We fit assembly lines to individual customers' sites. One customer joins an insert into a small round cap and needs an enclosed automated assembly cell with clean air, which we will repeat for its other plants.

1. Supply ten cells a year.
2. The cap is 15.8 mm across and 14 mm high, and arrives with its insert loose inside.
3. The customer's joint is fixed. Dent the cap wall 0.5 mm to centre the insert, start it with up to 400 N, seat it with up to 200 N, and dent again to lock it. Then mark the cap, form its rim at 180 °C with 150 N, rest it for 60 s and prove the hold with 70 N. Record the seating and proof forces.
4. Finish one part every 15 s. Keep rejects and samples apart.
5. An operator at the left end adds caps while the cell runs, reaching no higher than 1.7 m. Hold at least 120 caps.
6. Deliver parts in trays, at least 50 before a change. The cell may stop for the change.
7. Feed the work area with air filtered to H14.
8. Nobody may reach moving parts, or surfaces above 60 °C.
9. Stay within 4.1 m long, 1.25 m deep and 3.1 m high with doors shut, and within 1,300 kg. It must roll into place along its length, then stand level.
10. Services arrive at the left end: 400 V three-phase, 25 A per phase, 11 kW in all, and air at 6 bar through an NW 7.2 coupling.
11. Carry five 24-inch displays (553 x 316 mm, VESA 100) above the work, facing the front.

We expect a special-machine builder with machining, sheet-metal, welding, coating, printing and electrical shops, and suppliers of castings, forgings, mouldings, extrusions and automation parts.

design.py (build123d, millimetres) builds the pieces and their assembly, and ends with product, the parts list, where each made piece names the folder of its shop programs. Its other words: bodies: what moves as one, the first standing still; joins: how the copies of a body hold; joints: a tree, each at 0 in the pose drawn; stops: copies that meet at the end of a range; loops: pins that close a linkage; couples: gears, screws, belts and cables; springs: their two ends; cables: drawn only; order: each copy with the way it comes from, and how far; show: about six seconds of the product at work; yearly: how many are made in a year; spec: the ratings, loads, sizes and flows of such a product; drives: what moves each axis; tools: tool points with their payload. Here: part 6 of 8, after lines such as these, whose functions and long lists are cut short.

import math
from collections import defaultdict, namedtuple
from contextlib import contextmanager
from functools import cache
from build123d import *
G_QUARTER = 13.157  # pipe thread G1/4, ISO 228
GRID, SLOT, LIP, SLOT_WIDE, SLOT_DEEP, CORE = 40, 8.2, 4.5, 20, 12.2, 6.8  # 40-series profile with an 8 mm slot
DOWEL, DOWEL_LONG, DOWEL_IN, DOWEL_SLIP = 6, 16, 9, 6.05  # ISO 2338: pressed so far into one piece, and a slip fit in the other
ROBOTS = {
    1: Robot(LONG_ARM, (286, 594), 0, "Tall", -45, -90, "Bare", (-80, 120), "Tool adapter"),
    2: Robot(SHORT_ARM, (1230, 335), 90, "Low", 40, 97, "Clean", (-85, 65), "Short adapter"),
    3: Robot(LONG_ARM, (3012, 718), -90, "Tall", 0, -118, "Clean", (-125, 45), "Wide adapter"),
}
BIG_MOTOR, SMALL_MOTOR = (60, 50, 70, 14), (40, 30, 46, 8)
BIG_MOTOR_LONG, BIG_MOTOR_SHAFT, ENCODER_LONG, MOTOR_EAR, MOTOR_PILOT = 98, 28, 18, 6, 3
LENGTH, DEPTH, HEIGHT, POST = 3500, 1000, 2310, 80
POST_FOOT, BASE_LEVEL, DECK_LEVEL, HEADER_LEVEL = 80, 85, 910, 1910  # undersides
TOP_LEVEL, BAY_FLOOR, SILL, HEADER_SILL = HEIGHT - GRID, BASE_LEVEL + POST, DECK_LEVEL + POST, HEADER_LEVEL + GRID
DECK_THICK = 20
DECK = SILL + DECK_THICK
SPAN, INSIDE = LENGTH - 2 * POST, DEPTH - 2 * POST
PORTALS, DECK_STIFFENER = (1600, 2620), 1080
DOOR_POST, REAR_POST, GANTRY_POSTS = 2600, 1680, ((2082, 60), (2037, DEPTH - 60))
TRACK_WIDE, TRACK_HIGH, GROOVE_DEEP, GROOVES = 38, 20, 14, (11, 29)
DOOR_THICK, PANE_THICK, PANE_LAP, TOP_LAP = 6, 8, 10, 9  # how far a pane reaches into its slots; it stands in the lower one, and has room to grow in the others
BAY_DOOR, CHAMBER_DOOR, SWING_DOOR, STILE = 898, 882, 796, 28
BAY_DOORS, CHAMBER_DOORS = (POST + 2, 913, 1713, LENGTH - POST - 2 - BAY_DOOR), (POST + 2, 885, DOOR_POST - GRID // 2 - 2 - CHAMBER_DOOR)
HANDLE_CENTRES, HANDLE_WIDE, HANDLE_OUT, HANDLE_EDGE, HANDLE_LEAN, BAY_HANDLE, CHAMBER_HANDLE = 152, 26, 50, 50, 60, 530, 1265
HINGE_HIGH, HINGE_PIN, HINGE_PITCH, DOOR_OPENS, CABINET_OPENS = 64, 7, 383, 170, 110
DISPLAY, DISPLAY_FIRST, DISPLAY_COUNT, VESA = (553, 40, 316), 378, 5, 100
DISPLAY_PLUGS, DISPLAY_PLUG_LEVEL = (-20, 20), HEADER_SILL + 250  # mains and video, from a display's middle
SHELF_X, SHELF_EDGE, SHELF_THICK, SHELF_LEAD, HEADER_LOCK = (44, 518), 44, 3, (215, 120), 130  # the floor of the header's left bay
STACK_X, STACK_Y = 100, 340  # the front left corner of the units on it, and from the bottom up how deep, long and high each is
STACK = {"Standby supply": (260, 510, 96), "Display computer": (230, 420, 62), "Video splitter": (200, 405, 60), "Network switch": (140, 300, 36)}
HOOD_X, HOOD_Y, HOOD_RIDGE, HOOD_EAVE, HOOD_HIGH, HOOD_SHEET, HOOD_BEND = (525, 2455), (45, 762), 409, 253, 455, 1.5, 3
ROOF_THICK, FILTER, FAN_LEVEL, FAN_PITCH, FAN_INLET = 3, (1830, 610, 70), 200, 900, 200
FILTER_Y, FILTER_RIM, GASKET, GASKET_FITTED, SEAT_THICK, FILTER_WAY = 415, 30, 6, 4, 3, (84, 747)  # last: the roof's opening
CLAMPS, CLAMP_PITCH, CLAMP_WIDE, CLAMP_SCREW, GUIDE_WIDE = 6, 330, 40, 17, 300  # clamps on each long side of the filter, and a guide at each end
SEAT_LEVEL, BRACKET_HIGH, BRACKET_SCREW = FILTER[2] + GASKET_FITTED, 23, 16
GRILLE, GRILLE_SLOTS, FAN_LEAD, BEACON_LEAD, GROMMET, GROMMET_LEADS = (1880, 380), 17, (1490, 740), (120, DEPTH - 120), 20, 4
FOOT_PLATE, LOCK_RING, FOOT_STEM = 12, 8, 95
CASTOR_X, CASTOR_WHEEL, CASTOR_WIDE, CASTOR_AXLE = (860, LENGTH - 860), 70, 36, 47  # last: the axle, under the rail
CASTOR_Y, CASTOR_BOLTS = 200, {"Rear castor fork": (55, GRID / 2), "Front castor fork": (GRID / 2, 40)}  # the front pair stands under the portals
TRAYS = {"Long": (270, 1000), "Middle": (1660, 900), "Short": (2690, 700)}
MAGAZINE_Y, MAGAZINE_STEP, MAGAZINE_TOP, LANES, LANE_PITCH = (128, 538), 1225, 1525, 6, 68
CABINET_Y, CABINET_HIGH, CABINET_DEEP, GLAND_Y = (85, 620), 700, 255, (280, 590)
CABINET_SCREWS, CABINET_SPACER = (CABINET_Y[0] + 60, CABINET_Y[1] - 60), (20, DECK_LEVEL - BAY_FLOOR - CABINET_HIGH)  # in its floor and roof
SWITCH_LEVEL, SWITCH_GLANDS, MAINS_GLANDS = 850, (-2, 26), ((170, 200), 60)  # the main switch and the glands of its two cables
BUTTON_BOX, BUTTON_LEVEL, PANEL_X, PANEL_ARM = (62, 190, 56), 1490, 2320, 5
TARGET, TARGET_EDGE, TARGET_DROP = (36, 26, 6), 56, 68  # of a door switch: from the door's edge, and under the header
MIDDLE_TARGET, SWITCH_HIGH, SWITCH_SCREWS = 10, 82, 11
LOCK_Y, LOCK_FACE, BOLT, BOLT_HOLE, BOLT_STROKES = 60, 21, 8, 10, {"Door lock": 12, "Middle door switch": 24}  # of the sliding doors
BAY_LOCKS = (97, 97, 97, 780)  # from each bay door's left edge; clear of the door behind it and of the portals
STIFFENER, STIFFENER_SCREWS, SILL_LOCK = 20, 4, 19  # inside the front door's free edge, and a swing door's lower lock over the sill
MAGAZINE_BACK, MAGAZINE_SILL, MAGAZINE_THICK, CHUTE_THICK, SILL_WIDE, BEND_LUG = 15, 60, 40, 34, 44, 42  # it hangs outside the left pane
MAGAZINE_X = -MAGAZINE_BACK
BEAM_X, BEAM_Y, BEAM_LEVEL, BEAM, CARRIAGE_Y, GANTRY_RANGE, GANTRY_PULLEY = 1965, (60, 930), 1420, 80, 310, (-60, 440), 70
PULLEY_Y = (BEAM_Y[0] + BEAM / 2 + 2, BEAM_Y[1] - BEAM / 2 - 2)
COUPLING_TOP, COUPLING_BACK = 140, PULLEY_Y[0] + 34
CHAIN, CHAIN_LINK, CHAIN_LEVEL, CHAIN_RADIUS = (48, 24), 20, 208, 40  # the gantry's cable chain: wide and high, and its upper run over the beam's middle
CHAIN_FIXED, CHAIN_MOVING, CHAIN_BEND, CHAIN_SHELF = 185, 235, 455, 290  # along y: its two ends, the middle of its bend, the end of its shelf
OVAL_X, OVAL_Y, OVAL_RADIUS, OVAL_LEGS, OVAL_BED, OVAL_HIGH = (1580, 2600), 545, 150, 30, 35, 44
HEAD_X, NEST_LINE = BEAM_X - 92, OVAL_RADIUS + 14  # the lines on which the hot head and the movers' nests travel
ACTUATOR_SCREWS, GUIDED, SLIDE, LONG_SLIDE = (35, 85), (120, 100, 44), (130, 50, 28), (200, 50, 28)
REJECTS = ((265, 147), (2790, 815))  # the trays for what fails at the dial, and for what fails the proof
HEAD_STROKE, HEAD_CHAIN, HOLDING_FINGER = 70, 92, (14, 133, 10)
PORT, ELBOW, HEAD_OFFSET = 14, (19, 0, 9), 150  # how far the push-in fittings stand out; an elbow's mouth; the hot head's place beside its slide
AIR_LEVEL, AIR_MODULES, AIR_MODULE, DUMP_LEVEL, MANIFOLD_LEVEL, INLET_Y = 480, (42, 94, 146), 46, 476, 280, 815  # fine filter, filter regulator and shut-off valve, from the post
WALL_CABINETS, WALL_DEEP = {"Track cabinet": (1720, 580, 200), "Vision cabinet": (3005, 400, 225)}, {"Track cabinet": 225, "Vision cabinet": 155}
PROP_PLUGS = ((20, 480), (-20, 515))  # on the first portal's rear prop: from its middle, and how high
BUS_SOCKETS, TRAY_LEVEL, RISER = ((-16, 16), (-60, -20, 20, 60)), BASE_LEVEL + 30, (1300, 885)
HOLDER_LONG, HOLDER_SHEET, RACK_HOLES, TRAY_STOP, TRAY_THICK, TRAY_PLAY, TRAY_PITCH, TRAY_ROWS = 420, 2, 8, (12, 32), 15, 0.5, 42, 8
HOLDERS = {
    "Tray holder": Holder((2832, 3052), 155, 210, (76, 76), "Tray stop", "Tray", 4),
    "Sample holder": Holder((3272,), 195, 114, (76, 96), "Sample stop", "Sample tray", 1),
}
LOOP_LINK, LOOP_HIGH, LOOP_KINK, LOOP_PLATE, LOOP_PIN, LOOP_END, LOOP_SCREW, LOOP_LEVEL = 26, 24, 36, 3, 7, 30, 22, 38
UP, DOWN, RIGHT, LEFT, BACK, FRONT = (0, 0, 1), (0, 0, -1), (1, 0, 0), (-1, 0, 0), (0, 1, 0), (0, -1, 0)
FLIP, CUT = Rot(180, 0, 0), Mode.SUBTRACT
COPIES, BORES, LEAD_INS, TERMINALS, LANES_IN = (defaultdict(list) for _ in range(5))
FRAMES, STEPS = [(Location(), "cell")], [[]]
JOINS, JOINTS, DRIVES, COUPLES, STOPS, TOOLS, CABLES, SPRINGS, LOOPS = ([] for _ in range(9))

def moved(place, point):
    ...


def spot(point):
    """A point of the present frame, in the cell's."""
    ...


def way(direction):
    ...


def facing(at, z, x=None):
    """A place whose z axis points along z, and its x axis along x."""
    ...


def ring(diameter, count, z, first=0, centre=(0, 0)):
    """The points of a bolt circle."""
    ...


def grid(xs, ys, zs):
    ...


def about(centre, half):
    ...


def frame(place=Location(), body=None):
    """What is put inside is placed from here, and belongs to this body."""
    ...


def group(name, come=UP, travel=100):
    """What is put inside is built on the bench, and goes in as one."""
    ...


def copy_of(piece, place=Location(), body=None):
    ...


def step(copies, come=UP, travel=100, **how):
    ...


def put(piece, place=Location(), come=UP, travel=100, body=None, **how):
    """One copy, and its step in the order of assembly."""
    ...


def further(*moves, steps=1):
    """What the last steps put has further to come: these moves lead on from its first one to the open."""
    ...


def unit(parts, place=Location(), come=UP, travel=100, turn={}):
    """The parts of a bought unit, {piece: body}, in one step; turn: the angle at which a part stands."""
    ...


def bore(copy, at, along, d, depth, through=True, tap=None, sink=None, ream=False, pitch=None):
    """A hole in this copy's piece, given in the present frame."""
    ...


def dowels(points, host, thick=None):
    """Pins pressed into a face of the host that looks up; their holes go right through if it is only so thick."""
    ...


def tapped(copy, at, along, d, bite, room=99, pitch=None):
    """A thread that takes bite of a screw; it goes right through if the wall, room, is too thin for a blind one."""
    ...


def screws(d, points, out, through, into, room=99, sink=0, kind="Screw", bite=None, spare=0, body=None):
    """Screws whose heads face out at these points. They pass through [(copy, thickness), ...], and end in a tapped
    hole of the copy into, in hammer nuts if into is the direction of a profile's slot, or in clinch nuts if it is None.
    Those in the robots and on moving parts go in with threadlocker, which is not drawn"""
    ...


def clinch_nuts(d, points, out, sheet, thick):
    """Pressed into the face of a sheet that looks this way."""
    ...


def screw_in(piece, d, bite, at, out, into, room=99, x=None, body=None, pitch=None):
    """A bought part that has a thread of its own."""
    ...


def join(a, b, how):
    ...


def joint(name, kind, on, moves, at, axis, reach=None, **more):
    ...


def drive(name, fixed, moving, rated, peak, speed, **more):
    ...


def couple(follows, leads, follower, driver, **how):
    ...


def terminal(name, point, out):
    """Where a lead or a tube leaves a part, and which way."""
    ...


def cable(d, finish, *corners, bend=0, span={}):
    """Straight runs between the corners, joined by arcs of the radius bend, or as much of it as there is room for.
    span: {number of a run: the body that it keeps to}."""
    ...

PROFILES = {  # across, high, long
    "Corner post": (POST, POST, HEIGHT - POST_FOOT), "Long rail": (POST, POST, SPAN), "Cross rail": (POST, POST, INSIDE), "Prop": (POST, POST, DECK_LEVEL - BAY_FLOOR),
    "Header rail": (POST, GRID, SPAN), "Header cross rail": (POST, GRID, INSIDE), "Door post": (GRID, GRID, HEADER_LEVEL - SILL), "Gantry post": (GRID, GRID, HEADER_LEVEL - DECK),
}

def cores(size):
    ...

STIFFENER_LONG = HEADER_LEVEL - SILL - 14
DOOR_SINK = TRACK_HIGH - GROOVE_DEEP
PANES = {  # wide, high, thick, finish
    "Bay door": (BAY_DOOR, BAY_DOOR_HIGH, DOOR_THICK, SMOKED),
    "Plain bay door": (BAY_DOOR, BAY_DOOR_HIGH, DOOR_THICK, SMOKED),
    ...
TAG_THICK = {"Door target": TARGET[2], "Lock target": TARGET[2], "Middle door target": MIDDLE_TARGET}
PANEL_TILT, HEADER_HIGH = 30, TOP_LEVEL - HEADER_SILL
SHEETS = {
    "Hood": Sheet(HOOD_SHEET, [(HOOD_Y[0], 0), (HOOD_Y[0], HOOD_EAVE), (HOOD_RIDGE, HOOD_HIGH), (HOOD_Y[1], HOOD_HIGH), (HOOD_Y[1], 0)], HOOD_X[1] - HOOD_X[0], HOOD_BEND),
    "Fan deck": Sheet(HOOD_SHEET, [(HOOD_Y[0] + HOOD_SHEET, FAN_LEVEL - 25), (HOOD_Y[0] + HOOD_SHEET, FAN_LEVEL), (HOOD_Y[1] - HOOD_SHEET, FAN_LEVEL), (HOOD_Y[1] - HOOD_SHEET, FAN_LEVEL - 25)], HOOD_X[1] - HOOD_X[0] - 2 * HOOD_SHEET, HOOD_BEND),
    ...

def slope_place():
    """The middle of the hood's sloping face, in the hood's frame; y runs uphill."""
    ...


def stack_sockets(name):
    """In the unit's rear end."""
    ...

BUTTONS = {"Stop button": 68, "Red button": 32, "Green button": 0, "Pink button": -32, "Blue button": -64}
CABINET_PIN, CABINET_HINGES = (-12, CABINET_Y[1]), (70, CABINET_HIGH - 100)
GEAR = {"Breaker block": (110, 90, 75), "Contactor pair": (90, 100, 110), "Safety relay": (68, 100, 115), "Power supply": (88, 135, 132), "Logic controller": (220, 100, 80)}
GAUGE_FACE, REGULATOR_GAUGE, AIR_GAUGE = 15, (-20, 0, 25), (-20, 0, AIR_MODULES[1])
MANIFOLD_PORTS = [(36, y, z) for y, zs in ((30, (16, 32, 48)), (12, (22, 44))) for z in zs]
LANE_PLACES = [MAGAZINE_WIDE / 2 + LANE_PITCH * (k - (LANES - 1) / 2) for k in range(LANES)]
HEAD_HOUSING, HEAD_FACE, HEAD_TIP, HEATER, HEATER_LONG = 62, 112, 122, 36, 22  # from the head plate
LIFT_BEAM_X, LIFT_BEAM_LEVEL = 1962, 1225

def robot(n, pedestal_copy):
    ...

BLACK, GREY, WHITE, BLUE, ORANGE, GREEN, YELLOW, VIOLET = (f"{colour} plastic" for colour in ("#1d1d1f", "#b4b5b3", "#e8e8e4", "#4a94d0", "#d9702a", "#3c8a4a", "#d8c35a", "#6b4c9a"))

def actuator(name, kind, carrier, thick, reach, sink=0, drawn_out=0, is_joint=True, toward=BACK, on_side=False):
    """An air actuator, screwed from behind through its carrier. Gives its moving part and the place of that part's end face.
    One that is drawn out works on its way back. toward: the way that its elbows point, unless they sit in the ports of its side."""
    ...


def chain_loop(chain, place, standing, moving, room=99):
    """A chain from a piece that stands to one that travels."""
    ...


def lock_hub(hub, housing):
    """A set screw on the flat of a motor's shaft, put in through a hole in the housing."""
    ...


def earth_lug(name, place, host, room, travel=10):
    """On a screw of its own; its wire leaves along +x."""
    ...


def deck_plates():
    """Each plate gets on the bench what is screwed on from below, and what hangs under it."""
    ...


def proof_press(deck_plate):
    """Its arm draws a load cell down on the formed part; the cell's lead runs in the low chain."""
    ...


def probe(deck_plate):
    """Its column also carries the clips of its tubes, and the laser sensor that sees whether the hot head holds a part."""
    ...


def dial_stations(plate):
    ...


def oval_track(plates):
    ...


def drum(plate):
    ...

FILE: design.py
def gantry(posts):
    """The beam hangs on the left faces of two posts; the lift beam rides under it on two air slides."""
    for (x, y), piece, side in zip(GANTRY_POSTS, ("Slide spacer", "Slide shim"), (1, -1)):
        thick = x - GRID / 2 - GANTRY_POSTS[1][0] + GRID / 2 + 8
        with frame(facing((x - GRID / 2, y, LIFT_BEAM_LEVEL - 95), LEFT, UP)):
            with group(piece.lower(), travel=30):
                spacer = put(piece)
                with frame(Pos(0, 8 * side, thick)):
                    table, _ = actuator("lift beam", "slide", spacer, thick, (0, 30), sink=max(5.5, thick - 20), is_joint=side > 0)
            screws(5, grid((-30, 160), 0, thick), UP, [(spacer, thick)], RIGHT, sink=max(0, thick - 18), kind="Button screw")
        posts[side < 0] = table
    with frame(body="lift beam"):
        beam = put("Lift beam", facing((LIFT_BEAM_X, 0, LIFT_BEAM_LEVEL), RIGHT, BACK), LEFT, 10)
        for (_, y), table, side in zip(GANTRY_POSTS, posts, (1, -1)):
            screws(4, grid(LIFT_BEAM_X, y + 8 * side, (LIFT_BEAM_LEVEL + 10, LIFT_BEAM_LEVEL + 24)), LEFT, [(beam, 6)], table, bite=6)
        finger = put("Holding finger", facing((LIFT_BEAM_X + 6, OVAL_Y - NEST_LINE, LIFT_BEAM_LEVEL + 50 - HOLDING_FINGER[1]), RIGHT, BACK), RIGHT, 10)
        screws(5, grid(LIFT_BEAM_X, OVAL_Y - NEST_LINE, (LIFT_BEAM_LEVEL + 12, LIFT_BEAM_LEVEL + 38)), LEFT, [(beam, 6)], finger, HOLDING_FINGER[2])
    with frame(Pos(BEAM_X, 0, BEAM_LEVEL)):
        with group("gantry", LEFT, 60):
            axis = {"Gantry beam": Location(), "Gantry belt": Location(), "Drive pulley": Pos(0, PULLEY_Y[0], 0), "Idler pulley": Pos(0, PULLEY_Y[1], 0), "Carriage": Pos(0, CARRIAGE_Y, 0)}
            bodies = {"Drive pulley": "gantry motor", "Idler pulley": "gantry idler", "Carriage": "gantry"}
            caps = [copy_of("Belt end cap", Pos(0, y, z)) for y, z in ((PULLEY_Y[0] - 4, -16), (PULLEY_Y[1] + 11, -16))]
            beam, belt_copy, pulley, idler, carriage, *_ = step([copy_of(piece, place, bodies.get(piece)) for piece, place in axis.items()] + caps)
            with frame(Pos(0, PULLEY_Y[0], COUPLING_TOP) * FLIP):
                gearbox, motor, rotor = unit({"Gantry gearbox": None, "Gantry motor": None, "Gearbox shaft": "gantry motor"}, come=DOWN, travel=40)
                screws(5, ring(BIG_MOTOR[2], 2, -MOTOR_EAR, 45), DOWN, [(gearbox, MOTOR_EAR)], beam, bite=10)
                lock_hub(pulley, beam)
            brackets = []
            for (x, y), piece, turn in zip(GANTRY_POSTS, ("Front beam bracket", "Rear beam bracket"), (Location(), FLIP)):
                thick = x - GRID / 2 - BEAM_X - BEAM / 2
                with frame(Pos(BEAM / 2, y, 0) * turn):
                    brackets.append((put(piece, come=RIGHT, travel=10), thick, Pos(BEAM / 2, y, 0) * turn))
                    screws(6, grid(thick, 60, (-26, 26)), RIGHT, [(brackets[-1][0], thick)], beam, sink=max(0, thick - 12), bite=9)
            gantry_chain(beam, gantry_head(carriage))
        for bracket, thick, place in brackets:
            with frame(place):
                screws(6, grid(0, 0, (-54, 54)), LEFT, [(bracket, thick)], UP, sink=max(0, thick - 16))
        joint("gantry", "slide", "cell", "gantry", (-BEAM / 2, CARRIAGE_Y, 0), BACK, GANTRY_RANGE)
        for name, y in zip(("gantry motor", "gantry idler"), PULLEY_Y):
            joint(name, "hinge", "cell", name, (0, y, 0), UP)
        couple("gantry motor", "gantry", pulley, carriage, belt=belt_copy.name, ratio=round(-360 / math.pi / GANTRY_PULLEY, 4))
        couple("gantry idler", "gantry motor", idler, pulley, belt=belt_copy.name)
        drive("gantry", motor, rotor, rated=155, peak=460, speed=2000)  # 1.27 N m x 5 x 0.85 / 35 mm


def gantry_head(carriage):
    with frame(facing((-BEAM / 2 - 18, CARRIAGE_Y, 0), LEFT, FRONT), "gantry"):
        with group("gantry head", travel=20):
            plate = put("Carriage plate")
            with frame(facing((0, 110, 12), UP, FRONT)):
                table, end = actuator("head", "head", plate, 12, (0, HEAD_STROKE), sink=7)
                with frame(end, "head"):
                    arm = put("Head plate", travel=10)
                    screws(4, grid(0, (-14, 14), 10), UP, [(arm, 10)], table, 12, bite=6)
                    housing, _, head = unit({"Head housing": None, "Head insulator": None, "Hot head": None}, Pos(0, -HEAD_OFFSET, 10), travel=10)
                    screws(5, grid(0, about(-HEAD_OFFSET, 20), 0), DOWN, [(arm, 10)], housing)
                    for z in (40, 25):  # its air, and its lead
                        terminal("hot head", (0, -HEAD_OFFSET - 36, z), FRONT)
                    TOOLS.append({"on": head.name, "at": spot((0, -HEAD_OFFSET, 10 + HEAD_TIP)), "payload_kg": 0.2})
            face, level = 12 + LONG_SLIDE[2] + 13, 90
            with frame(Pos(0, level, face), "head"):
                driver = put("Head driver", travel=10)
                screws(4, grid((-17, 17), 0, 10), UP, [(driver, 10)], table, 13, bite=6)
            chain_loop("Head chain", Pos(HEAD_CHAIN, level + LOOP_SCREW, 12 + LOOP_HIGH / 2), plate, driver, 12)
        screws(6, grid((-42, 42), (-24, 24), 12), UP, [(plate, 12)], carriage, bite=9)
    return plate


def gantry_chain(beam, carriage_plate):
    """Its standing end lies on a shelf over the beam, and a driver on the carriage takes the other along."""
    upper = CHAIN_LEVEL - CHAIN[1] / 2
    lower = upper - 2 * CHAIN_RADIUS
    with frame(Pos(-BEAM / 2 - 18, CHAIN_MOVING - CHAIN_LINK + SHEETS["Chain driver"].wide, lower) * Rot(0, 0, -90), "gantry"):
        driver = put("Chain driver", come=BACK, travel=10)
        screws(5, grid((10, 30), 3, -32), BACK, [(driver, 3)], carriage_plate, 12, kind="Button screw")
    chain_on("Chain end", CHAIN_MOVING, lower, driver)
    with frame(Pos(0, COUPLING_BACK, upper)):
        shelf = put("Chain shelf", Pos(-SHEETS["Chain shelf"].wide / 2, 0, 0), BACK, 10)
        screws(5, grid((-18, 18), 3, -114), BACK, [(shelf, 3)], beam, kind="Button screw", bite=8)
    chain_on("Chain run", CHAIN_FIXED, upper, shelf)


def chain_on(piece, y, z, seat):
    with frame(Pos(0, y, z), seat.body):
        clinch_nuts(4, grid((-15, 15), -CHAIN_LINK / 2, -3), DOWN, seat, 3)
        links = put(piece, travel=10)
        screws(4, grid((-15, 15), -CHAIN_LINK / 2, 4), UP, [(links, 4), (None, 3)], None, kind="Button screw")


def unloading(plate):
    """Three holders; each tray drops over two pins, and is changed through the front door."""
    for piece, h in HOLDERS.items():
        for x in h.x:
            with frame(Pos(x + h.wide / 2, h.y + HOLDER_LONG / 2, DECK)):
                pins = [(side * (h.wide / 2 - 16), side * (HOLDER_LONG / 2 - 32), 0) for side in (-1, 1)]
                dowels(pins, plate)
                channel = put(piece, Pos(-h.wide / 2, HOLDER_LONG / 2, 0) * Rot(0, 0, -90), travel=20)
                for y in about(0, (HOLDER_LONG - TRAY_STOP[0]) / 2):
                    bar = put(h.stop, Pos(0, y, HOLDER_SHEET))
                    screws(4, grid(about(0, h.wide / 2 - 25), y, HOLDER_SHEET + TRAY_STOP[1]), UP, [(bar, TRAY_STOP[1]), (channel, HOLDER_SHEET)], plate, DECK_THICK, sink=6, bite=7)
                pallet = put(h.tray, Pos(0, 0, HOLDER_SHEET))
                for point in map(Vector, pins):
                    bore(channel, point, UP, DOWEL + 1, HOLDER_SHEET)
                    bore(pallet, point + Vector(0, 0, HOLDER_SHEET), UP, DOWEL + 0.5, TRAY_THICK)
                join(pallet, channel, "rests")


def deck_equipment():
    plates, pedestals, posts = deck_plates()
    dial_stations(plates[0])
    for at, plate in zip(REJECTS, (plates[0], plates[2])):
        with frame(Pos(*at, DECK)):
            tray = put("Reject tray", travel=20)
            screws(4, grid(49, (26, 86), 6), UP, [(tray, 6)], plate, DECK_THICK, kind="Button screw", bite=6)
    proof_press(plates[1])
    oval_track(plates)
    drum(plates[1])
    gantry(list(posts))
    probe(plates[1])
    with frame(Pos(GANTRY_POSTS[0][0] + GRID / 2, GANTRY_POSTS[0][1], 1405)):
        control, _ = unit({"Heater control": None, "Heater display": None}, come=RIGHT, travel=10)
        screws(5, grid(3, 0, (-98, 98)), RIGHT, [(control, 3)], UP)
    unloading(plates[2])
    for n in ROBOTS:
        robot(n, pedestals[n])
    return posts


# ================================================================ frame and enclosure: how they go together
def connector_points(member, end):
    across, high, long = PROFILES[member.piece]
    xs, ys = cores(across), cores(high)
    return [(x, y, long * end) for x, y in {(xs[0], ys[0]): 0, (xs[-1], ys[-1]): 0}]


def connectors(member, *ends):
    """Button screws in the core bores. Their heads slide in the slots of the next profile and clamp its lips."""
    with frame(FRAMES[-1][0].inverse() * member.place):
        for end in ends:
            out = UP if end else DOWN
            screws(8, [Vector(p) + Vector(out) * LIP for p in connector_points(member, end)], out, [(None, LIP)], member, kind="Button screw", bite=16, spare=3)  # the tap runs out in an access hole


def access(member, end, host, width):
    """Holes through the host, for the key that tightens the connectors."""
    with frame(FRAMES[-1][0].inverse() * member.place):
        for point in connector_points(member, end):
            bore(host, point, UP if end else DOWN, 7, width)


def rail(piece, start, along):
    """A profile that lies along x or y with its wide face level, or stands."""
    return copy_of(piece, facing(start, along, {RIGHT: BACK, BACK: LEFT, UP: RIGHT}[along]))


def slide_in(member, come, travel, *carried, ends=(0, 1), posts=()):
    """The upper connectors of the posts hang in its slots, and are driven into the posts as it comes down on them."""
    with group(member.name.lower(), come, travel):
        step([member])
        connectors(member, *ends)
        for copy in carried:
            step([copy], LEFT, SPAN)
        for post in posts:
            connectors(post, 1)
            STEPS[-1][-1].update({"from": way(RIGHT), "travel": LENGTH - post.place.position.X})
            access(post, 1, member, GRID)


def between(member, first, second, width=POST):
    access(member, 0, first, width)
    access(member, 1, second, width)


def track(piece, z, hangs=False):
    return copy_of(piece, facing((POST, GRID / 2, z), RIGHT, BACK if not hangs else FRONT))


def handle(door, at, piece="Handle"):
    """On the door's face z = DOOR_THICK, screwed from behind."""
    grip = put(piece, facing((*at, DOOR_THICK), UP, BACK), travel=10)
    screws(6, grid(at[0], about(at[1], HANDLE_CENTRES / 2), 0), DOWN, [(door, DOOR_THICK)], grip, kind="Button screw", bite=10)
    return grip


def target(door, at, piece="Door target"):
    """What a door switch or a catch meets, on the door's inner face z = 0."""
    tag = put(piece, facing((*at, 0), DOWN, RIGHT), DOWN, 10)
    screws(4, grid(about(at[0], 12), at[1], DOOR_THICK), UP, [(door, DOOR_THICK)], tag, TAG_THICK[piece], kind="Button screw")
    return tag


Door = namedtuple("Door", "name pane edge handles")


def sliding_door(name, piece, x, floor, groove, level, handles=(), stile_piece=None, turn=False, tag=None, tag_at=TARGET_EDGE, top=HEADER_LEVEL):
    """A chamber door is set into its track from above; a bay door is pushed in from the end. turn: it closes to the right."""
    wide, high, *_ = PANES[piece]
    place = facing((x, GROOVES[groove] + DOOR_THICK / 2, floor + DOOR_SINK), FRONT, RIGHT)
    with group(name, *((UP, TRACK_HIGH) if top == HEADER_LEVEL else (LEFT, x + wide))), frame(place, name):
        door = put(piece, Pos(wide, 0, DOOR_THICK) * Rot(0, 180, 0) if turn else Location())
        grips = [handle(door, (u, level - floor - DOOR_SINK)) for u in handles]
        if tag:
            at = (wide - tag_at if turn else tag_at, top - TARGET_DROP - floor - DOOR_SINK)
            bore(target(door, at, tag), (*at, 0), DOWN, BOLT_HOLE, TAG_THICK[tag])
            bore(door, (*at, 0), UP, BOLT_HOLE, DOOR_THICK)
        edge, side = door, RIGHT if turn else LEFT
        if stile_piece:
            edge = put(stile_piece, facing((wide + 2 if turn else -2, GROOVE_DEEP + 2, DOOR_THICK / 2), BACK, -Vector(side)), side, 40)
            join(edge, door, "glue")
    return Door(name, door, edge, grips)


def slides(door, low, low_stop, high, high_stop, **locks):
    joint(door.name, "slide", "cell", door.name, door.pane.place.position, RIGHT, (low, high), **locks)
    STOPS.extend({"joint": door.name, "at": at, "between": [a.name, b.name]} for at, (a, b) in ((low, low_stop), (high, high_stop)))


def twist_in(piece, at, out, slot, host):
    clip = copy_of(piece, facing(at, out, slot))
    STEPS[-1].append({"put": [clip.name], "turn": {"at": spot(at), "axis": way(out), "angle": 90}, "from": way(out), "travel": 12})
    join(clip, host, "clamp")
    return clip


def switch_screws(switch, x, y, top=HEADER_LEVEL):
    screws(5, grid(about(x, SWITCH_SCREWS), y, top - SWITCH_HIGH), DOWN, [(switch, SWITCH_HIGH)], RIGHT, sink=42)
    terminal("door switch" if top == HEADER_LEVEL else "bay lock", (x + 42, y, top - 40), RIGHT)


def door_lock(name, x, piece="Door lock", bolt_piece="Lock bolt", top=HEADER_LEVEL):
    """Drawn locked, under the rail at top. Gives the place of its bolt at which the door is free."""
    stroke, level = BOLT_STROKES[piece], top - TARGET_DROP
    switch = copy_of(piece, facing((x, LOCK_Y, top), DOWN, RIGHT))
    bolt = copy_of(bolt_piece, facing((x, LOCK_Y - LOCK_FACE - stroke, level), FRONT), name)
    step([switch, bolt], BACK, stroke + 10)
    switch_screws(switch, x, LOCK_Y, top)
    further((0, 60, 0), steps=4)
    joint(name, "slide", "cell", name, (x, LOCK_Y, level), BACK, (0, stroke))
    drive(name, switch, bolt, rated=10, peak=20, speed=200)
    return {name: stroke}


def swing_locks(x, y, out, post_face):
    """One over and one under a swing door's free edge; the lower one's lead runs up the nearest post, into the upper one."""
    switch = put("Door switch", facing((x, y, HEADER_LEVEL), DOWN, RIGHT), DOWN, 10)
    switch_screws(switch, x, y)
    low, high = put("Sill lock", Pos(x, y, SILL) * Rot(0, 0, 90 + 90 * out[1]), travel=10), SILL_LOCK + TARGET[1] / 2
    screws(5, grid(about(x, SWITCH_SCREWS), y, SILL + high), UP, [(low, high)], RIGHT, sink=12)
    side, inside = math.copysign(1, post_face - x), y - 10 * out[1]
    along_post = grid(post_face - 4 * side, inside - 4 * out[1], (SILL + 6, HEADER_LEVEL - 8))
    cable(4, GREY, (x + 20 * side, inside, SILL + 6), *along_post, (x + 18 * side, inside, HEADER_LEVEL - 8))
    return [(switch, TARGET_DROP), (low, SILL_LOCK)]


def header_lock():
    """The header door's guard lock hangs under the top rail; it is wired in series with the first sliding door's."""
    high = SILL_LOCK + TARGET[1] / 2
    lock = put("Sill lock", facing((GRID / 2, HEADER_LOCK, TOP_LEVEL), DOWN, BACK), DOWN, 10)
    screws(5, grid(GRID / 2, about(HEADER_LOCK, SWITCH_SCREWS), TOP_LEVEL - high), DOWN, [(lock, high)], BACK, sink=12)
    (x, y), z = SHELF_LEAD, HEADER_LEVEL - 22
    first = CHAMBER_DOORS[0] + TARGET_EDGE
    cable(4, BLACK, (GRID - 2, HEADER_LOCK, TOP_LEVEL - 16), (x - 5, HEADER_LOCK, TOP_LEVEL - 16), (x - 5, y, HEADER_SILL + 60), (x - 5, y, z), (first, y, z), (first, LOCK_Y + 14, z))
    return lock


def swing_door(name, piece, place, hinges, latches):
    """The frame's x = 0 is the post's edge, z = 0 its outer face and y = 0 the door's middle.
    The latches' magnets keep it shut, which "holds_by" has no word for"""
    wide, high, *_ = PANES[piece]
    with frame(place):
        with group(name, travel=40), frame(body=name):
            with frame(Pos(-2 - wide, -high / 2, -DOOR_THICK)):
                door = put(piece, Location() if way(BACK)[2] > 0 else Pos(0, high, DOOR_THICK) * FLIP)
                if piece == "Rear door":
                    handle(door, (HANDLE_EDGE + 8, high / 2), "Offset handle")
                else:
                    handle(door, (HANDLE_EDGE - 4, high / 2))
                keepers = [target(door, tuple(moved(FRAMES[-1][0].inverse() * latch.place, (0, 0, drop)))[:2]) for latch, drop in latches]
                if piece == "Swing door":
                    x, pitch = STIFFENER / 2 + 2, (STIFFENER_LONG - 60) / (STIFFENER_SCREWS - 1)
                    bar = put("Door stiffener", facing((x, (high - STIFFENER_LONG) / 2, -STIFFENER / 2), BACK, RIGHT), DOWN, 10)
                    levels = [high / 2 + pitch * (k - (STIFFENER_SCREWS - 1) / 2) for k in range(STIFFENER_SCREWS)]
                    screws(5, grid(x, levels, DOOR_THICK), UP, [(door, DOOR_THICK)], bar, STIFFENER, kind="Button screw")
            leaves = []
            for y in hinges:
                fixed, moving = unit({"Frame leaf": "cell", "Door leaf": name}, Pos(0, y, 0), travel=10)
                screws(6, [(-20, y, -DOOR_THICK)], DOWN, [(door, DOOR_THICK)], moving, 7, kind="Button screw", bite=6)
                leaves.append(fixed)
        for y, fixed in zip(hinges, leaves):
            screws(6, [(GRID / 2, y, 7)], UP, [(fixed, 7)], BACK, kind="Button screw")
        joint(name, "hinge", "cell", name, (0, 0, HINGE_PIN), BACK, (0, DOOR_OPENS))
        STOPS.append({"joint": name, "at": 0, "between": [keepers[0].name, latches[0][0].name]})


def castor(piece, x, y, slot):
    name = f"castor {len(COPIES['Castor wheel']) + 1}"
    with frame(Pos(x, y, BASE_LEVEL)):
        fork, _ = step([copy_of(piece), copy_of("Castor wheel", facing((0, 0, -CASTOR_AXLE), BACK), name)], DOWN, 10)
        screws(6, grid(*(about(0, half) for half in CASTOR_BOLTS[piece]), -5), DOWN, [(fork, 5)], slot)
        joint(name, "hinge", "cell", name, (0, 0, -CASTOR_AXLE), BACK)


def foot(x, y, z, host):
    plate = put("Foot plate", Pos(x, y, z), DOWN, 10)
    if host:
        screws(8, [(x - 20, y - 20, z - FOOT_PLATE), (x + 20, y + 20, z - FOOT_PLATE)], DOWN, [(plate, FOOT_PLATE)], host, bite=15)
    else:
        screws(6, [(x - 20, y + 20, z - FOOT_PLATE), (x + 20, y - 20, z - FOOT_PLATE)], DOWN, [(plate, FOOT_PLATE)], RIGHT)
    tapped(plate, (x, y, z - FOOT_PLATE), UP, 12, FOOT_PLATE, FOOT_PLATE)
    with group(f"foot {len(COPIES['Foot plate'])}", DOWN, 20):
        put("Levelling foot", Pos(x, y, 0))
        put("Lock ring", Pos(x, y, z - FOOT_PLATE - LOCK_RING), travel=30)


def lower_frame():
    """Two portals and a stiffener between four long rails. It stands on its castors until the end frames bring their feet."""
    rails = {(y, z): rail("Long rail", (POST, y, z + GRID), RIGHT) for z in (BASE_LEVEL, DECK_LEVEL) for y in (GRID, DEPTH - GRID)}
    tracks = {(GRID, BASE_LEVEL): [track("Bay track", BAY_FLOOR)], (GRID, DECK_LEVEL): [track("Bay track", DECK_LEVEL, True), track("Chamber track", SILL)]}
    (first, first_rail), *others = rails.items()
    slide_in(first_rail, UP, 100, *tracks[first])
    cross = []
    for x in PORTALS[::-1]:
        with group(f"portal at {x}", LEFT, x + 100):
            low, high = (rail("Cross rail", (x, POST, z + GRID), BACK) for z in (BASE_LEVEL, DECK_LEVEL))
            slide_in(low, UP, 100)
            for y, come in ((POST + GRID, FRONT), (DEPTH - POST - GRID, BACK)):
                prop = rail("Prop", (x, y, BAY_FLOOR), UP)
                slide_in(prop, come, 100)
                between(prop, low, high)
            slide_in(high, FRONT, INSIDE + 20)
        cross += [(low, BASE_LEVEL), (high, DECK_LEVEL)]
    for key, member in others:
        slide_in(member, LEFT, SPAN, *tracks.get(key, []))
    stiffener = rail("Cross rail", (DECK_STIFFENER, POST, DECK_LEVEL + GRID), BACK)
    slide_in(stiffener, LEFT, DECK_STIFFENER + 100)
    for member, z in [*cross, (stiffener, DECK_LEVEL)]:
        between(member, rails[GRID, z], rails[DEPTH - GRID, z])
    for y in (GRID, DEPTH - GRID):
        bore(rails[y, BASE_LEVEL], (LENGTH / 2, y, BASE_LEVEL), UP, 13, 4)  # room for the foot's stem
        foot(LENGTH / 2, y, BASE_LEVEL, None)
    for rear, front in zip(CASTOR_X, PORTALS):
        castor("Rear castor fork", rear, DEPTH - GRID, RIGHT)
        castor("Front castor fork", front, CASTOR_Y, BACK)
    return rails


def bus_box(place):
    with frame(place):
        box = put("Bus box", travel=20)
        screws(5, grid(0, (-99, 99), 6), UP, [(box, 6)], BACK)
        for point in grid(*BUS_SOCKETS, 58):
            terminal(box.name, point, UP)


def lower_bay():
    for piece, (x, wide, _) in WALL_CABINETS.items():
        with frame(Pos(x, DEPTH - POST, 0)):
            box = put(piece, come=FRONT, travel=50)
            screws(6, grid((80, wide - 80), -4, DECK_LEVEL + 20), FRONT, [(box, 4)], RIGHT)
            screws(6, grid((80, wide - 80), GRID / 2, BAY_FLOOR + 5), UP, [(box, 5)], RIGHT)
    for kind, (x, long) in TRAYS.items():
        for place in (Pos(x, POST, TRAY_LEVEL), Pos(x + long, DEPTH - POST, TRAY_LEVEL) * Rot(0, 0, 180)):
            with frame(place):
                tray = put(f"{kind} cable tray", come=BACK, travel=10)
                pitch = (long - 20) / (long // 100)
                screws(5, grid((30 + pitch, long + 10 - pitch), 4, -10), BACK, [(tray, 4)], RIGHT, kind="Button screw")
    for x, z in PROP_PLUGS:  # the track cabinet's mains and field bus
        with frame(facing((PORTALS[0] + x, DEPTH - 2 * POST, z), FRONT, RIGHT)):
            screws(5, grid(0, (-49, 49), 5), UP, [(put("Prop plug", travel=10), 5)], BACK)
            terminal("prop plug", (0, -42, 56), FRONT)
            terminal("prop plug", (0, 38, 20), BACK)
    for y in (330, 630):
        bus_box(Pos(PORTALS[0] - 20, y, BAY_FLOOR))
    with frame(facing((PORTALS[0] + 20, DEPTH - 2 * POST, 720), FRONT, RIGHT)):  # its serrated nuts cut through the anodising and earth the frame
        bar = put("Earth bar", travel=10)
        screws(6, grid(0, (-58, 58), 5), UP, [(bar, 5)], BACK)
        for point in grid(0, (-33, -11, 11, 33), 16):
            terminal("earth bar", point, UP)


def from_the_ends(rails):
    """What slides into the lower frame before the end frames close it: the bay doors, which then get their locks, and the door posts."""
    wide, edge, tags = BAY_DOOR, HANDLE_EDGE, ("Lock target", "Middle door target")
    pieces = [("Bay door", (edge,), "Bay stile"), ("Bay door", (edge,), None), ("Plain bay door", (), None), ("End bay door", (edge - 10, wide - edge), None)]
    bay = [sliding_door(f"bay door {k + 1}", piece, BAY_DOORS[k], BAY_FLOOR, 1 - k % 2, BAY_HANDLE, handles, strip, tag=tags[k % 2], tag_at=BAY_LOCKS[k], top=DECK_LEVEL) for k, (piece, handles, strip) in list(enumerate(pieces))[::-1]][::-1]
    free = {}
    for k, x in enumerate(BAY_DOORS):
        free |= door_lock(f"bay bolt {k + 1}", x + BAY_LOCKS[k], *(("Middle door switch", "Middle lock bolt") if k % 2 else ()), top=DECK_LEVEL)
    posts = [rail("Door post", (x, y, SILL), UP) for x, y in ((DOOR_POST, GRID / 2), (REAR_POST, DEPTH - GRID / 2), (DOOR_POST, DEPTH - GRID / 2))]
    slide_in(posts[0], RIGHT, 900, ends=(0,))
    slide_in(posts[2], RIGHT, 900, ends=(0,))
    slide_in(posts[1], LEFT, REAR_POST, ends=(0,))
    for post, y in zip(posts, (GRID, DEPTH - GRID, DEPTH - GRID)):
        access(post, 0, rails[y, DECK_LEVEL], POST)
    return bay, free, posts


def glazing(posts, gantry_posts, sill):
    """The chamber's sliding doors and middle rear pane; the header rails come down the corner posts and close them in."""
    wide, edge, tags = CHAMBER_DOOR, HANDLE_EDGE, ("Lock target", "Middle door target")
    chamber = [sliding_door(f"chamber door {k + 1}", "Chamber door", x, SILL, 1 - k % 2, CHAMBER_HANDLE, (wide - edge if k == 2 else edge,), None if k % 2 else "Chamber stile", k == 2, tags[k % 2])
               for k, x in enumerate(CHAMBER_DOORS)]
    bore(chamber[0].pane, (CHAMBER_DOORS[1] + TARGET_EDGE, GROOVES[1] + DOOR_THICK / 2, HEADER_LEVEL - TARGET_DROP), FRONT, BOLT_HOLE, DOOR_THICK)  # for the middle lock's bolt
    glass = put("Rear middle pane", facing((REAR_POST + GRID / 2 - PANE_LAP, DEPTH - GRID / 2 + PANE_THICK / 2, SILL - SLOT_DEEP), FRONT, RIGHT), travel=HEADER_SILL - SILL)
    join(glass, sill, "rests")
    headers = [rail("Header rail", (POST, y, HEADER_LEVEL + GRID / 2), RIGHT) for y in (GRID, DEPTH - GRID)]
    slide_in(headers[0], UP, HEIGHT - HEADER_LEVEL + TRACK_HIGH, track("Chamber track", HEADER_LEVEL, True), posts=(gantry_posts[0], posts[0]))
    slide_in(headers[1], UP, HEIGHT - HEADER_LEVEL + TRACK_HIGH, posts=(gantry_posts[1], *posts[1:]))
    return chamber, headers


def end_frame(x, name, panes):
    """Two corner posts with four cross rails; it comes down over the connectors of the long rails, and gets its feet."""
    with group(name, travel=SILL + TRACK_HIGH - POST_FOOT):
        posts = [rail("Corner post", (x, y, POST_FOOT), UP) for y in (GRID, DEPTH - GRID)]
        step(posts[:1])
        rails = []
        for piece, low, high, infill in zip(("Cross rail", "Cross rail", "Header cross rail", "Header cross rail"), (BASE_LEVEL, DECK_LEVEL, HEADER_LEVEL, TOP_LEVEL), (BAY_FLOOR, SILL, HEADER_SILL, HEIGHT), panes):
            rails.append(rail(piece, (x, POST, (low + high) / 2), BACK))
            slide_in(rails[-1], UP, HEIGHT - low + 20)
            between(rails[-1], *posts)
            if infill:
                glass = put(infill, facing((x + GRID / 2 - PANE_THICK / 2, POST - PANE_LAP, high - SLOT_DEEP), RIGHT, BACK), travel=HEIGHT - high + 20)
                join(glass, rails[-1], "rests")
        step(posts[1:], travel=HEIGHT)
    for post, y in zip(posts, (GRID, DEPTH - GRID)):
        foot(x, y, POST_FOOT, post)
    return posts, rails


def door_travels(bay, free, chamber, locks, left_post, right_post, door_post):
    """The middle lock's bolt passes through the first chamber door on its way to the second."""
    reach = HANDLE_EDGE + HANDLE_WIDE / 2
    x, wide = BAY_DOORS, BAY_DOOR
    gap = x[1] - x[0] - reach
    slides(bay[0], 0, (bay[0].edge, left_post), x[2] - x[0] - wide, (bay[0].pane, bay[2].pane), after=free)
    slides(bay[1], -gap, (bay[1].pane, bay[0].handles[0]), x[3] - x[1] - wide, (bay[1].pane, bay[3].pane), after=free)
    slides(bay[2], x[0] + wide - x[2], (bay[2].pane, bay[0].pane), LENGTH - POST - x[2] - wide, (bay[2].pane, right_post), after=free)
    slides(bay[3], x[1] + wide - x[3], (bay[3].pane, bay[1].pane), 2, (bay[3].pane, right_post), after=free)
    x, wide = CHAMBER_DOORS, CHAMBER_DOOR
    slides(chamber[0], 0, (chamber[0].edge, left_post), x[2] - x[0] - wide, (chamber[0].pane, chamber[2].pane), after=locks[0] | locks[1])
    slides(chamber[1], x[0] + reach - x[1], (chamber[1].pane, chamber[0].handles[0]), x[2] - reach - x[1], (chamber[1].pane, chamber[2].handles[0]), after=locks[1])
    slides(chamber[2], x[0] + wide - x[2], (chamber[2].pane, chamber[0].pane), 0, (chamber[2].edge, door_post), after=locks[2])

def button_box(place):
    with frame(place):
        box = put("Button box", travel=10)
        screws(5, grid(0, (-70, 70), 4), UP, [(box, 4)], BACK, kind="Button screw")
        deep = BUTTON_BOX[2]
        step([copy_of("Button lid"), copy_of("Stop collar ring", Pos(0, BUTTONS["Stop button"], deep)), *[copy_of(piece, Pos(0, y, deep)) for piece, y in BUTTONS.items()]], travel=10)


def magazine():
    with frame(facing((MAGAZINE_X, MAGAZINE_Y[0], SILL), RIGHT, BACK)):
        lands, step_level = [x + LANE_PITCH / 2 for x in LANE_PLACES[:-1]], MAGAZINE_STEP - SILL
        with group("magazine", DOWN, 120):
            back = put("Magazine back")
            chute, lanes = put("Magazine chute", Pos(0, MAGAZINE_SILL, 0), DOWN, 10), put("Magazine", Pos(0, step_level, 0), DOWN, 10)
            for plate, level in ((chute, step_level - 30), (lanes, step_level + 250)):
                screws(5, grid(lands[::2], level, MAGAZINE_BACK), UP, [(back, MAGAZINE_BACK)], plate, 30, kind="Button screw")
            screws(4, grid(lands, step_level + 125, -MAGAZINE_THICK) + [(lands[2], step_level + 20, -MAGAZINE_THICK)], DOWN, [(lanes, MAGAZINE_THICK)], back, MAGAZINE_BACK, sink=4)
            sill = put("Magazine sill", Pos(0, 0, MAGAZINE_BACK), travel=10)
            screws(6, grid(LANE_PLACES, 40, 0), DOWN, [(back, MAGAZINE_BACK)], sill, kind="Button screw")
        screws(6, grid(lands[::2], MAGAZINE_SILL, MAGAZINE_BACK + GRID / 2), BACK, [(sill, MAGAZINE_SILL)], RIGHT, sink=21)
        further((0, 0, POST))
    for y in LANE_PLACES:
        with frame(Pos(MAGAZINE_X, MAGAZINE_Y[0] + y, SILL + MAGAZINE_SILL)):
            bend = put("Feed bend", come=RIGHT, travel=GRID)
            further((0, 0, 130), (POST, 0, 0))
            screws(4, grid(BEND_LUG, (-18, 18), 8), UP, [(bend, 8)], sill, MAGAZINE_SILL)
            further((60, 0, 0))


def air_preparation():
    """On the rear corner post. The air passes inlet, shut-off valve, filter regulator, fine filter, dump valve and manifold."""
    on_post = lambda x, z: frame(facing((x, DEPTH - POST, z), FRONT, RIGHT))
    with on_post(POST - GRID / 2, AIR_LEVEL):
        bowls = [copy_of(piece, facing((0, -25, z), FRONT, RIGHT)) for z in AIR_MODULES[:2] for piece in ("Bowl guard", "Filter bowl")]
        air = step([copy_of("Air unit"), copy_of("Air gauge", Pos(*AIR_GAUGE)), *bowls], travel=10)[0]
        screws(5, grid(0, (84, 104), 5), UP, [(air, 5)], BACK)
        terminal("air unit", (0, 0, AIR_MODULES[-1] + AIR_MODULE / 2 + PORT), UP)
        terminal("air unit", (0, 25 + PORT, AIR_MODULES[0]), BACK)
    with on_post(GRID / 2, DUMP_LEVEL):
        valve = put("Dump valve", come=LEFT, travel=60)
        screws(5, grid(0, (-98, 44), 5), UP, [(valve, 5)], BACK)
        screw_in("Pressure switch", G_QUARTER, 10, (2, 32, 34), BACK, valve, x=RIGHT)
        for port in (((-2, -20, 52 + PORT), UP), ((-13, -32 - PORT, 28), FRONT), ((-2, 28, 66), BACK), ((-8, 80, 34), LEFT)):
            terminal("dump valve", *port)
    with on_post(GRID / 2, MANIFOLD_LEVEL):
        screws(5, grid(0, (-50, 64), 5), UP, [(put("Air manifold", travel=10), 5)], BACK)
        terminal("air manifold", (-6, 40 + PORT, 30), BACK)
        for x, y, z in MANIFOLD_PORTS:
            terminal("air manifold", (x + PORT, y, z), RIGHT)
    with frame(Pos(GRID / 2, INLET_Y, BAY_FLOOR)):
        screws(5, grid(0, (-27, 27), 5), UP, [(put("Air inlet", travel=10), 5)], BACK)
        terminal("air inlet", (0, 20, 50), BACK)


def left_end(posts, rails):
    with frame(Pos(0, 0, BAY_FLOOR)):
        box = put("Cabinet", come=LEFT, travel=CABINET_DEEP + 20)
        screws(6, grid((20, 60), CABINET_SCREWS, 2), UP, [(box, 2)], BACK, kind="Button screw")
        for x, y, z in grid(POST - GRID / 2, CABINET_SCREWS, CABINET_HIGH):
            spacer = put("Cabinet spacer", Pos(x, y, z), LEFT, POST)
            screws(6, [(x, y, z - 2)], DOWN, [(box, 2), (spacer, CABINET_SPACER[1])], BACK)
        for (piece, (_, high, _)), (y, z) in zip(GEAR.items(), ((190, 560), (330, 560), (480, 560), (190, 300), (420, 300))):
            with frame(facing((CABINET_DEEP - 8, y, z), LEFT, FRONT)):
                module = put(piece, travel=CABINET_DEEP)
                for k in range(12):
                    terminal(piece, (11 * (k % 4) - 16.5, -high / 2, 22 + 12 * (k // 4)), FRONT)
                screws(4, grid(0, about(0, high / 2 + 7), 4), UP, [(module, 4)], box, 8, bite=6)
        earth_lug("earth", facing((CABINET_DEEP - 8, CABINET_Y[1] - 50, 160), LEFT, FRONT), box, 8, CABINET_DEEP)
        door = copy_of("Cabinet door", body="cabinet door")
        STEPS[-1].append({"put": [door.name], "path": [[0, 0, 17], [-40, 0, 0]]})  # it is hung on its pins
        joint(door.body, "hinge", "cell", door.body, (*CABINET_PIN, CABINET_HIGH / 2), DOWN, (0, CABINET_OPENS))
        STOPS.extend({"joint": door.body, "at": at, "between": [door.name, box.name]} for at in (0, CABINET_OPENS))
    with frame(facing((60, DEPTH, SWITCH_LEVEL), BACK, LEFT)):  # outside, on the rear of the corner post
        switch = put("Main switch", travel=10)
        screws(5, grid(0, (-61, 61), 5), UP, [(switch, 5)], BACK)
        for point in grid(SWITCH_GLANDS, -55, 34):
            terminal("main switch", point, FRONT)
    clips = [(twist_in("Panel block", (GRID / 2, y, DECK_LEVEL), DOWN, BACK, rails[1]), y) for y in (CABINET_Y[1] + 40, DEPTH - POST - 40)]
    panel = put("Service panel", facing((3, CABINET_Y[1] + 2, DECK_LEVEL - 306), RIGHT, BACK), LEFT, 10)
    for clip, y in clips:
        screws(5, [(3, y, DECK_LEVEL - 13)], LEFT, [(panel, 3)], clip, 28, kind="Button screw", bite=9)
    air_preparation()
    clips = [(twist_in("Panel block", (GRID / 2, y, z), out, UP, post), y + 13 * out[1], z) for post, y, out in zip(posts, (POST, DEPTH - POST), (BACK, FRONT)) for z in (1100, 1550, 1800)]
    glass = put("Left pane", facing((0, POST + 2, SILL + 2), RIGHT, BACK), LEFT, 20)
    for clip, y, z in clips:
        screws(5, [(0, y, z)], LEFT, [(glass, DOOR_THICK)], clip, 28, kind="Button screw", bite=10)
    button_box(facing((0, GRID / 2, BUTTON_LEVEL), LEFT, FRONT))
    for y in (160, 250, 340):
        twist_in("Cable block", (0, y, SILL - 20), LEFT, BACK, rails[1])


def touch_panel():
    with frame(Pos(PANEL_X, POST, HEADER_LEVEL + GRID / 2)):
        with group("touch panel", BACK, 20):
            arm = put("Panel arm")
            tilt = math.radians(PANEL_TILT)
            down, out = Vector(0, math.sin(tilt), -math.cos(tilt)), Vector(0, -math.cos(tilt), -math.sin(tilt))
            with frame(facing(Vector((VESA + 30) / 2, 75, 40) + down * 175 + out * (40 + PANEL_ARM / 2), out, RIGHT)):
                panel, glass = unit({"Touch panel": None, "Touch glass": None}, travel=4)
                join(glass, panel, "glue")  # as it is sold
                terminal("touch panel", (110, 140, -8), BACK)
                screws(4, grid(about(0, VESA / 2), about(0, VESA / 2), -40 - PANEL_ARM), DOWN, [(arm, PANEL_ARM)], panel, bite=7)
        screws(6, grid((20, VESA + 10), PANEL_ARM, 0), BACK, [(arm, PANEL_ARM)], RIGHT)
        further((2 * VESA, 0, 0))


def header_bay():
    """The shelf behind the header door, and the displays' units on it."""
    with group("header shelf", travel=5):
        shelf = put("Header shelf", Pos(SHELF_X[1], SHELF_EDGE, HEADER_SILL) * Rot(0, 0, 90))
        grommet(shelf, SHELF_LEAD[0] - 2.5, SHELF_LEAD[1], HEADER_SILL)
        under, level = None, HEADER_SILL + SHELF_THICK
        for piece, (deep, long, high) in STACK.items():
            with frame(Pos(STACK_X, STACK_Y, level)):
                lugs = lambda z: grid(deep + 8, (40, long - 40), z)
                if not under:
                    clinch_nuts(4, lugs(-SHELF_THICK), DOWN, shelf, SHELF_THICK)
                case = put(piece, travel=10)
                screws(4, lugs(4), UP, [(case, 4)] + [(None, SHELF_THICK)] * (not under), under, bite=6)
                for x, y, z in stack_sockets(piece):
                    terminal(piece, (x, y + 6, z), BACK)
            under, level = case, level + high
    further((GRID, 0, 0), (0, 0, 400))
    top = HEADER_SILL + SHELF_THICK
    screws(5, grid((160, SHELF_X[1] - 40), (60, DEPTH - 60), top), UP, [(shelf, SHELF_THICK)], RIGHT, kind="Button screw")
    screws(5, grid(60, about(DEPTH / 2, 250), top), UP, [(shelf, SHELF_THICK)], BACK, kind="Button screw")


def header(rails, corner_posts):
    """The top frame, and five displays on a carrier that is screwed to the rails over and under it."""
    middle, first = HEADER_SILL + 2 + DISPLAY[2] / 2, DISPLAY_FIRST + DISPLAY[0] / 2
    bus_box(Pos(RISER[0] + 250, DEPTH - 60, HEADER_SILL) * Rot(0, 0, 90))
    for k in (0, 1):
        panel = put("Rear header panel", facing((POST - PANE_LAP + 0.1 + k * (SPAN / 2 + PANE_LAP), DEPTH - GRID / 2 + PANE_THICK / 2, HEADER_SILL - SLOT_DEEP), FRONT, RIGHT), travel=400)
        join(panel, rails[1], "rests")
    with group("top frame", travel=60):
        tops = [rail("Header rail", (POST, y, TOP_LEVEL + GRID / 2), RIGHT) for y in (GRID, DEPTH - GRID)]
        slide_in(tops[0], UP, 100)
        for x, come in zip(HOOD_X, (LEFT, RIGHT)):
            member = rail("Header cross rail", (x, POST, TOP_LEVEL + GRID / 2), BACK)
            slide_in(member, come, 1100)
            between(member, *tops)
        slide_in(tops[1], LEFT, SPAN)
    for member, posts in zip(tops, corner_posts):
        between(member, *posts)
    with group("displays", FRONT, 130):
        carrier = put("Display carrier", Pos(first - VESA / 2 - 20, 0, HEADER_SILL))
        for k in range(DISPLAY_COUNT):
            with frame(facing((first + k * DISPLAY[0], 2, middle), FRONT, RIGHT)):
                display = put("Display", travel=10)
                screws(4, grid(about(0, VESA / 2), about(0, VESA / 2), -DISPLAY[1] - 3), DOWN, [(carrier, 3)], display, bite=7)
                for x in DISPLAY_PLUGS:
                    bore(carrier, (x, DISPLAY_PLUG_LEVEL - middle, -DISPLAY[1]), DOWN, 30, 3)
    for z, out in ((HEADER_SILL + 3, UP), (TOP_LEVEL - 3, DOWN)):
        screws(6, grid([first + k * DISPLAY[0] for k in range(DISPLAY_COUNT)], 60, z), out, [(carrier, 3)], RIGHT)
        further((0, 40, 0))
    for piece, x0, x1 in (("Left fascia", POST + 2, DISPLAY_FIRST - 1), ("Right fascia", DISPLAY_FIRST + DISPLAY_COUNT * DISPLAY[0] + 1, LENGTH - POST - 2)):
        clips = [(twist_in("Panel block", (x, GRID / 2, z), out, slot, host), x, z + 13 * out[2]) for z, out, slot, host in ((HEADER_SILL, UP, RIGHT, rails[0]), (TOP_LEVEL, DOWN, LEFT, tops[0])) for x in (x0 + 52, x1 - 52)]
        fascia = put(piece, facing((x0, 6, HEADER_SILL + 2), FRONT, RIGHT), FRONT, 20)
        for clip, x, z in clips:
            screws(5, [(x, 3, z)], FRONT, [(fascia, 3)], clip, 28, kind="Button screw", bite=9)


def bracket_places():
    """The four brackets that hold the hood on the roof."""
    top = HEIGHT + ROOF_THICK
    for x in (HOOD_X[0] + 10, HOOD_X[1] - 100):
        yield Pos(x, HOOD_Y[0] - HOOD_SHEET / 2, top)
        yield Pos(x + 90, HOOD_Y[1] + HOOD_SHEET / 2, top) * Rot(0, 0, 180)


BRACKET_SIDE, BRACKET_FOOT = (20, 70), (45, GRID / 2 - HOOD_Y[0] + HOOD_SHEET / 2)  # the front nuts lie in the top rail's slot


def clamp_places():
    for side in (0, 180):
        for k in range(CLAMPS):
            yield Pos(sum(HOOD_X) / 2, FILTER_Y, HEIGHT + ROOF_THICK) * Rot(0, 0, side) * Pos(CLAMP_PITCH * (k - (CLAMPS - 1) / 2) - CLAMP_WIDE / 2, FILTER[1] / 2, 0)


def grommet(sheet, x, y, z):
    bore(sheet, (x, y, z), UP, GROMMET, ROOF_THICK)
    join(put("Grommet", Pos(x, y, z), travel=10), sheet, "snap")


def fan_filter_unit():
    """Two fans draw air through the grille and press it down through the main filter. The hood is welded and coated empty."""
    wide, middle, origin = SHEETS["Hood"].wide, sum(HOOD_Y) / 2, Pos(HOOD_X[0], 0, HEIGHT + ROOF_THICK)
    rim, corners = ([(GRILLE[0] - 20) * (k / 4 - 0.5) for k in range(5)], about(0, GRILLE[1] / 2 - 10)), ((-135, 135), (-135, 135))
    fans, stud = [Pos(x, middle, FAN_LEVEL - HOOD_SHEET / 2) for x in about(wide / 2, FAN_PITCH / 2)], (90, 220)
    with group("hood", travel=20):
        shell = put("Hood", origin)
        for place in bracket_places():
            with frame(place):
                clinch_nuts(4, grid(BRACKET_SIDE, HOOD_SHEET, BRACKET_SCREW), BACK, shell, HOOD_SHEET)
        with frame(origin):
            with frame(slope_place()):
                clinch_nuts(4, grid(*rim, -HOOD_SHEET), DOWN, shell, HOOD_SHEET)
            with group("fan deck", LEFT, wide + 20):
                shelf = put("Fan deck", Pos(HOOD_SHEET, 0, 0))
                clinch_nuts(5, [moved(fan, p) for fan in fans for p in grid(*corners, HOOD_SHEET)], UP, shelf, HOOD_SHEET)
                clinch_nuts(6, [moved(fans[0], (*stud, HOOD_SHEET))], UP, shelf, HOOD_SHEET)
            join(shelf, shell, "weld")  # spot welds
            with group("filter seat", LEFT, wide + 20):
                seat = put("Filter seat", Pos(0, 0, SEAT_LEVEL))
                clinch_nuts(5, [moved(origin.inverse() * place, (CLAMP_WIDE / 2, CLAMP_SCREW, SEAT_LEVEL + SEAT_THICK)) for place in clamp_places()], UP, seat, SEAT_THICK)
                for side in (-90, 90):
                    join(put("Filter guide", Pos(wide / 2, FILTER_Y, 0) * Rot(0, 0, side) * Pos(-GUIDE_WIDE / 2, FILTER[0] / 2, 0), DOWN, 10), seat, "weld")
            join(seat, shell, "weld")  # airtight, all round
            for x, come in ((0, LEFT), (wide - HOOD_SHEET, RIGHT)):
                join(put("Hood end", facing((x, 0, 0), RIGHT, BACK), come, 20), shell, "weld")  # TIG, ground flush
            grommet(seat, FAN_LEAD[0] - HOOD_X[0], FAN_LEAD[1], SEAT_LEVEL)
            earth_lug("hood earth", fans[0] * facing((*stud, 0), DOWN, LEFT), shelf, HOOD_SHEET)
            for k, fan in enumerate(fans):
                with frame(fan):
                    motor, wheel = unit({"Fan motor": None, "Impeller": f"fan {k + 1}"}, come=DOWN, travel=20)
                    screws(5, grid(*corners, -6), DOWN, [(motor, 6), (None, HOOD_SHEET)], None)
                    joint(f"fan {k + 1}", "hinge", "cell", f"fan {k + 1}", (0, 0, -57), UP)
                    drive(f"fan {k + 1}", motor, wheel, rated=0.3, peak=0.5, speed=12000)
            with frame(slope_place()):
                mat, grille = put("Prefilter", travel=20), put("Grille", Pos(0, 0, 1), travel=10)
                screws(4, grid(*rim, 3), UP, [(grille, 2), (mat, 1), (None, HOOD_SHEET)], None, kind="Button screw")
    for place in bracket_places():
        with frame(place):
            bracket = put("Hood bracket", travel=50)
            screws(4, grid(BRACKET_SIDE, -3, BRACKET_SCREW), FRONT, [(bracket, 3), (None, HOOD_SHEET)], None, kind="Button screw")
            screws(4, [(*BRACKET_FOOT, 3)], UP, [(bracket, 3), (None, ROOF_THICK)], None, kind="Button screw")


def main_filter():
    """It comes in at the header's right end, whose panel is screwed on, and is lifted against its seat; so it is changed, with the hood in place."""
    cassette = [copy_of(piece, Pos(sum(HOOD_X) / 2, FILTER_Y, HEIGHT + ROOF_THICK)) for piece in ("Main filter", "Filter gasket")]
    STEPS[-1].append({"put": [copy.name for copy in cassette], "path": [[0, 0, -130], [0, 20, 0], [0, 0, -30], [LENGTH - HOOD_X[0], 0, 0]]})
    for place in clamp_places():
        with frame(place):
            clamp = put("Filter clamp", come=DOWN, travel=10)
            screws(5, [(CLAMP_WIDE / 2, CLAMP_SCREW, SEAT_LEVEL - 3)], DOWN, [(clamp, 3), (None, SEAT_THICK + GASKET - GASKET_FITTED)], None)  # long enough to start on the free gasket
            further((0, 0, -80), (0, -200, 0), (0, 0, -60), steps=2)


def roofs():
    sheets = [put(piece, Pos(0, 0, HEIGHT), travel=10) for piece in ("Left roof", "Right roof")]
    with group("middle roof", travel=20):
        middle = put("Middle roof", Pos(0, 0, HEIGHT))
        clinch_nuts(4, [moved(place, (*BRACKET_FOOT, -ROOF_THICK)) for place in bracket_places()], DOWN, middle, ROOF_THICK)
    top = HEIGHT + ROOF_THICK
    grommet(sheets[0], *BEACON_LEAD, HEIGHT)
    for sheet, xs in zip((*sheets, middle), ((140, HOOD_X[0] - 60), (HOOD_X[1] + 60, LENGTH - 140), about(sum(HOOD_X) / 2, 600))):
        screws(5, grid(xs, (GRID / 2, DEPTH - GRID / 2), top), UP, [(sheet, ROOF_THICK)], RIGHT, kind="Button screw")
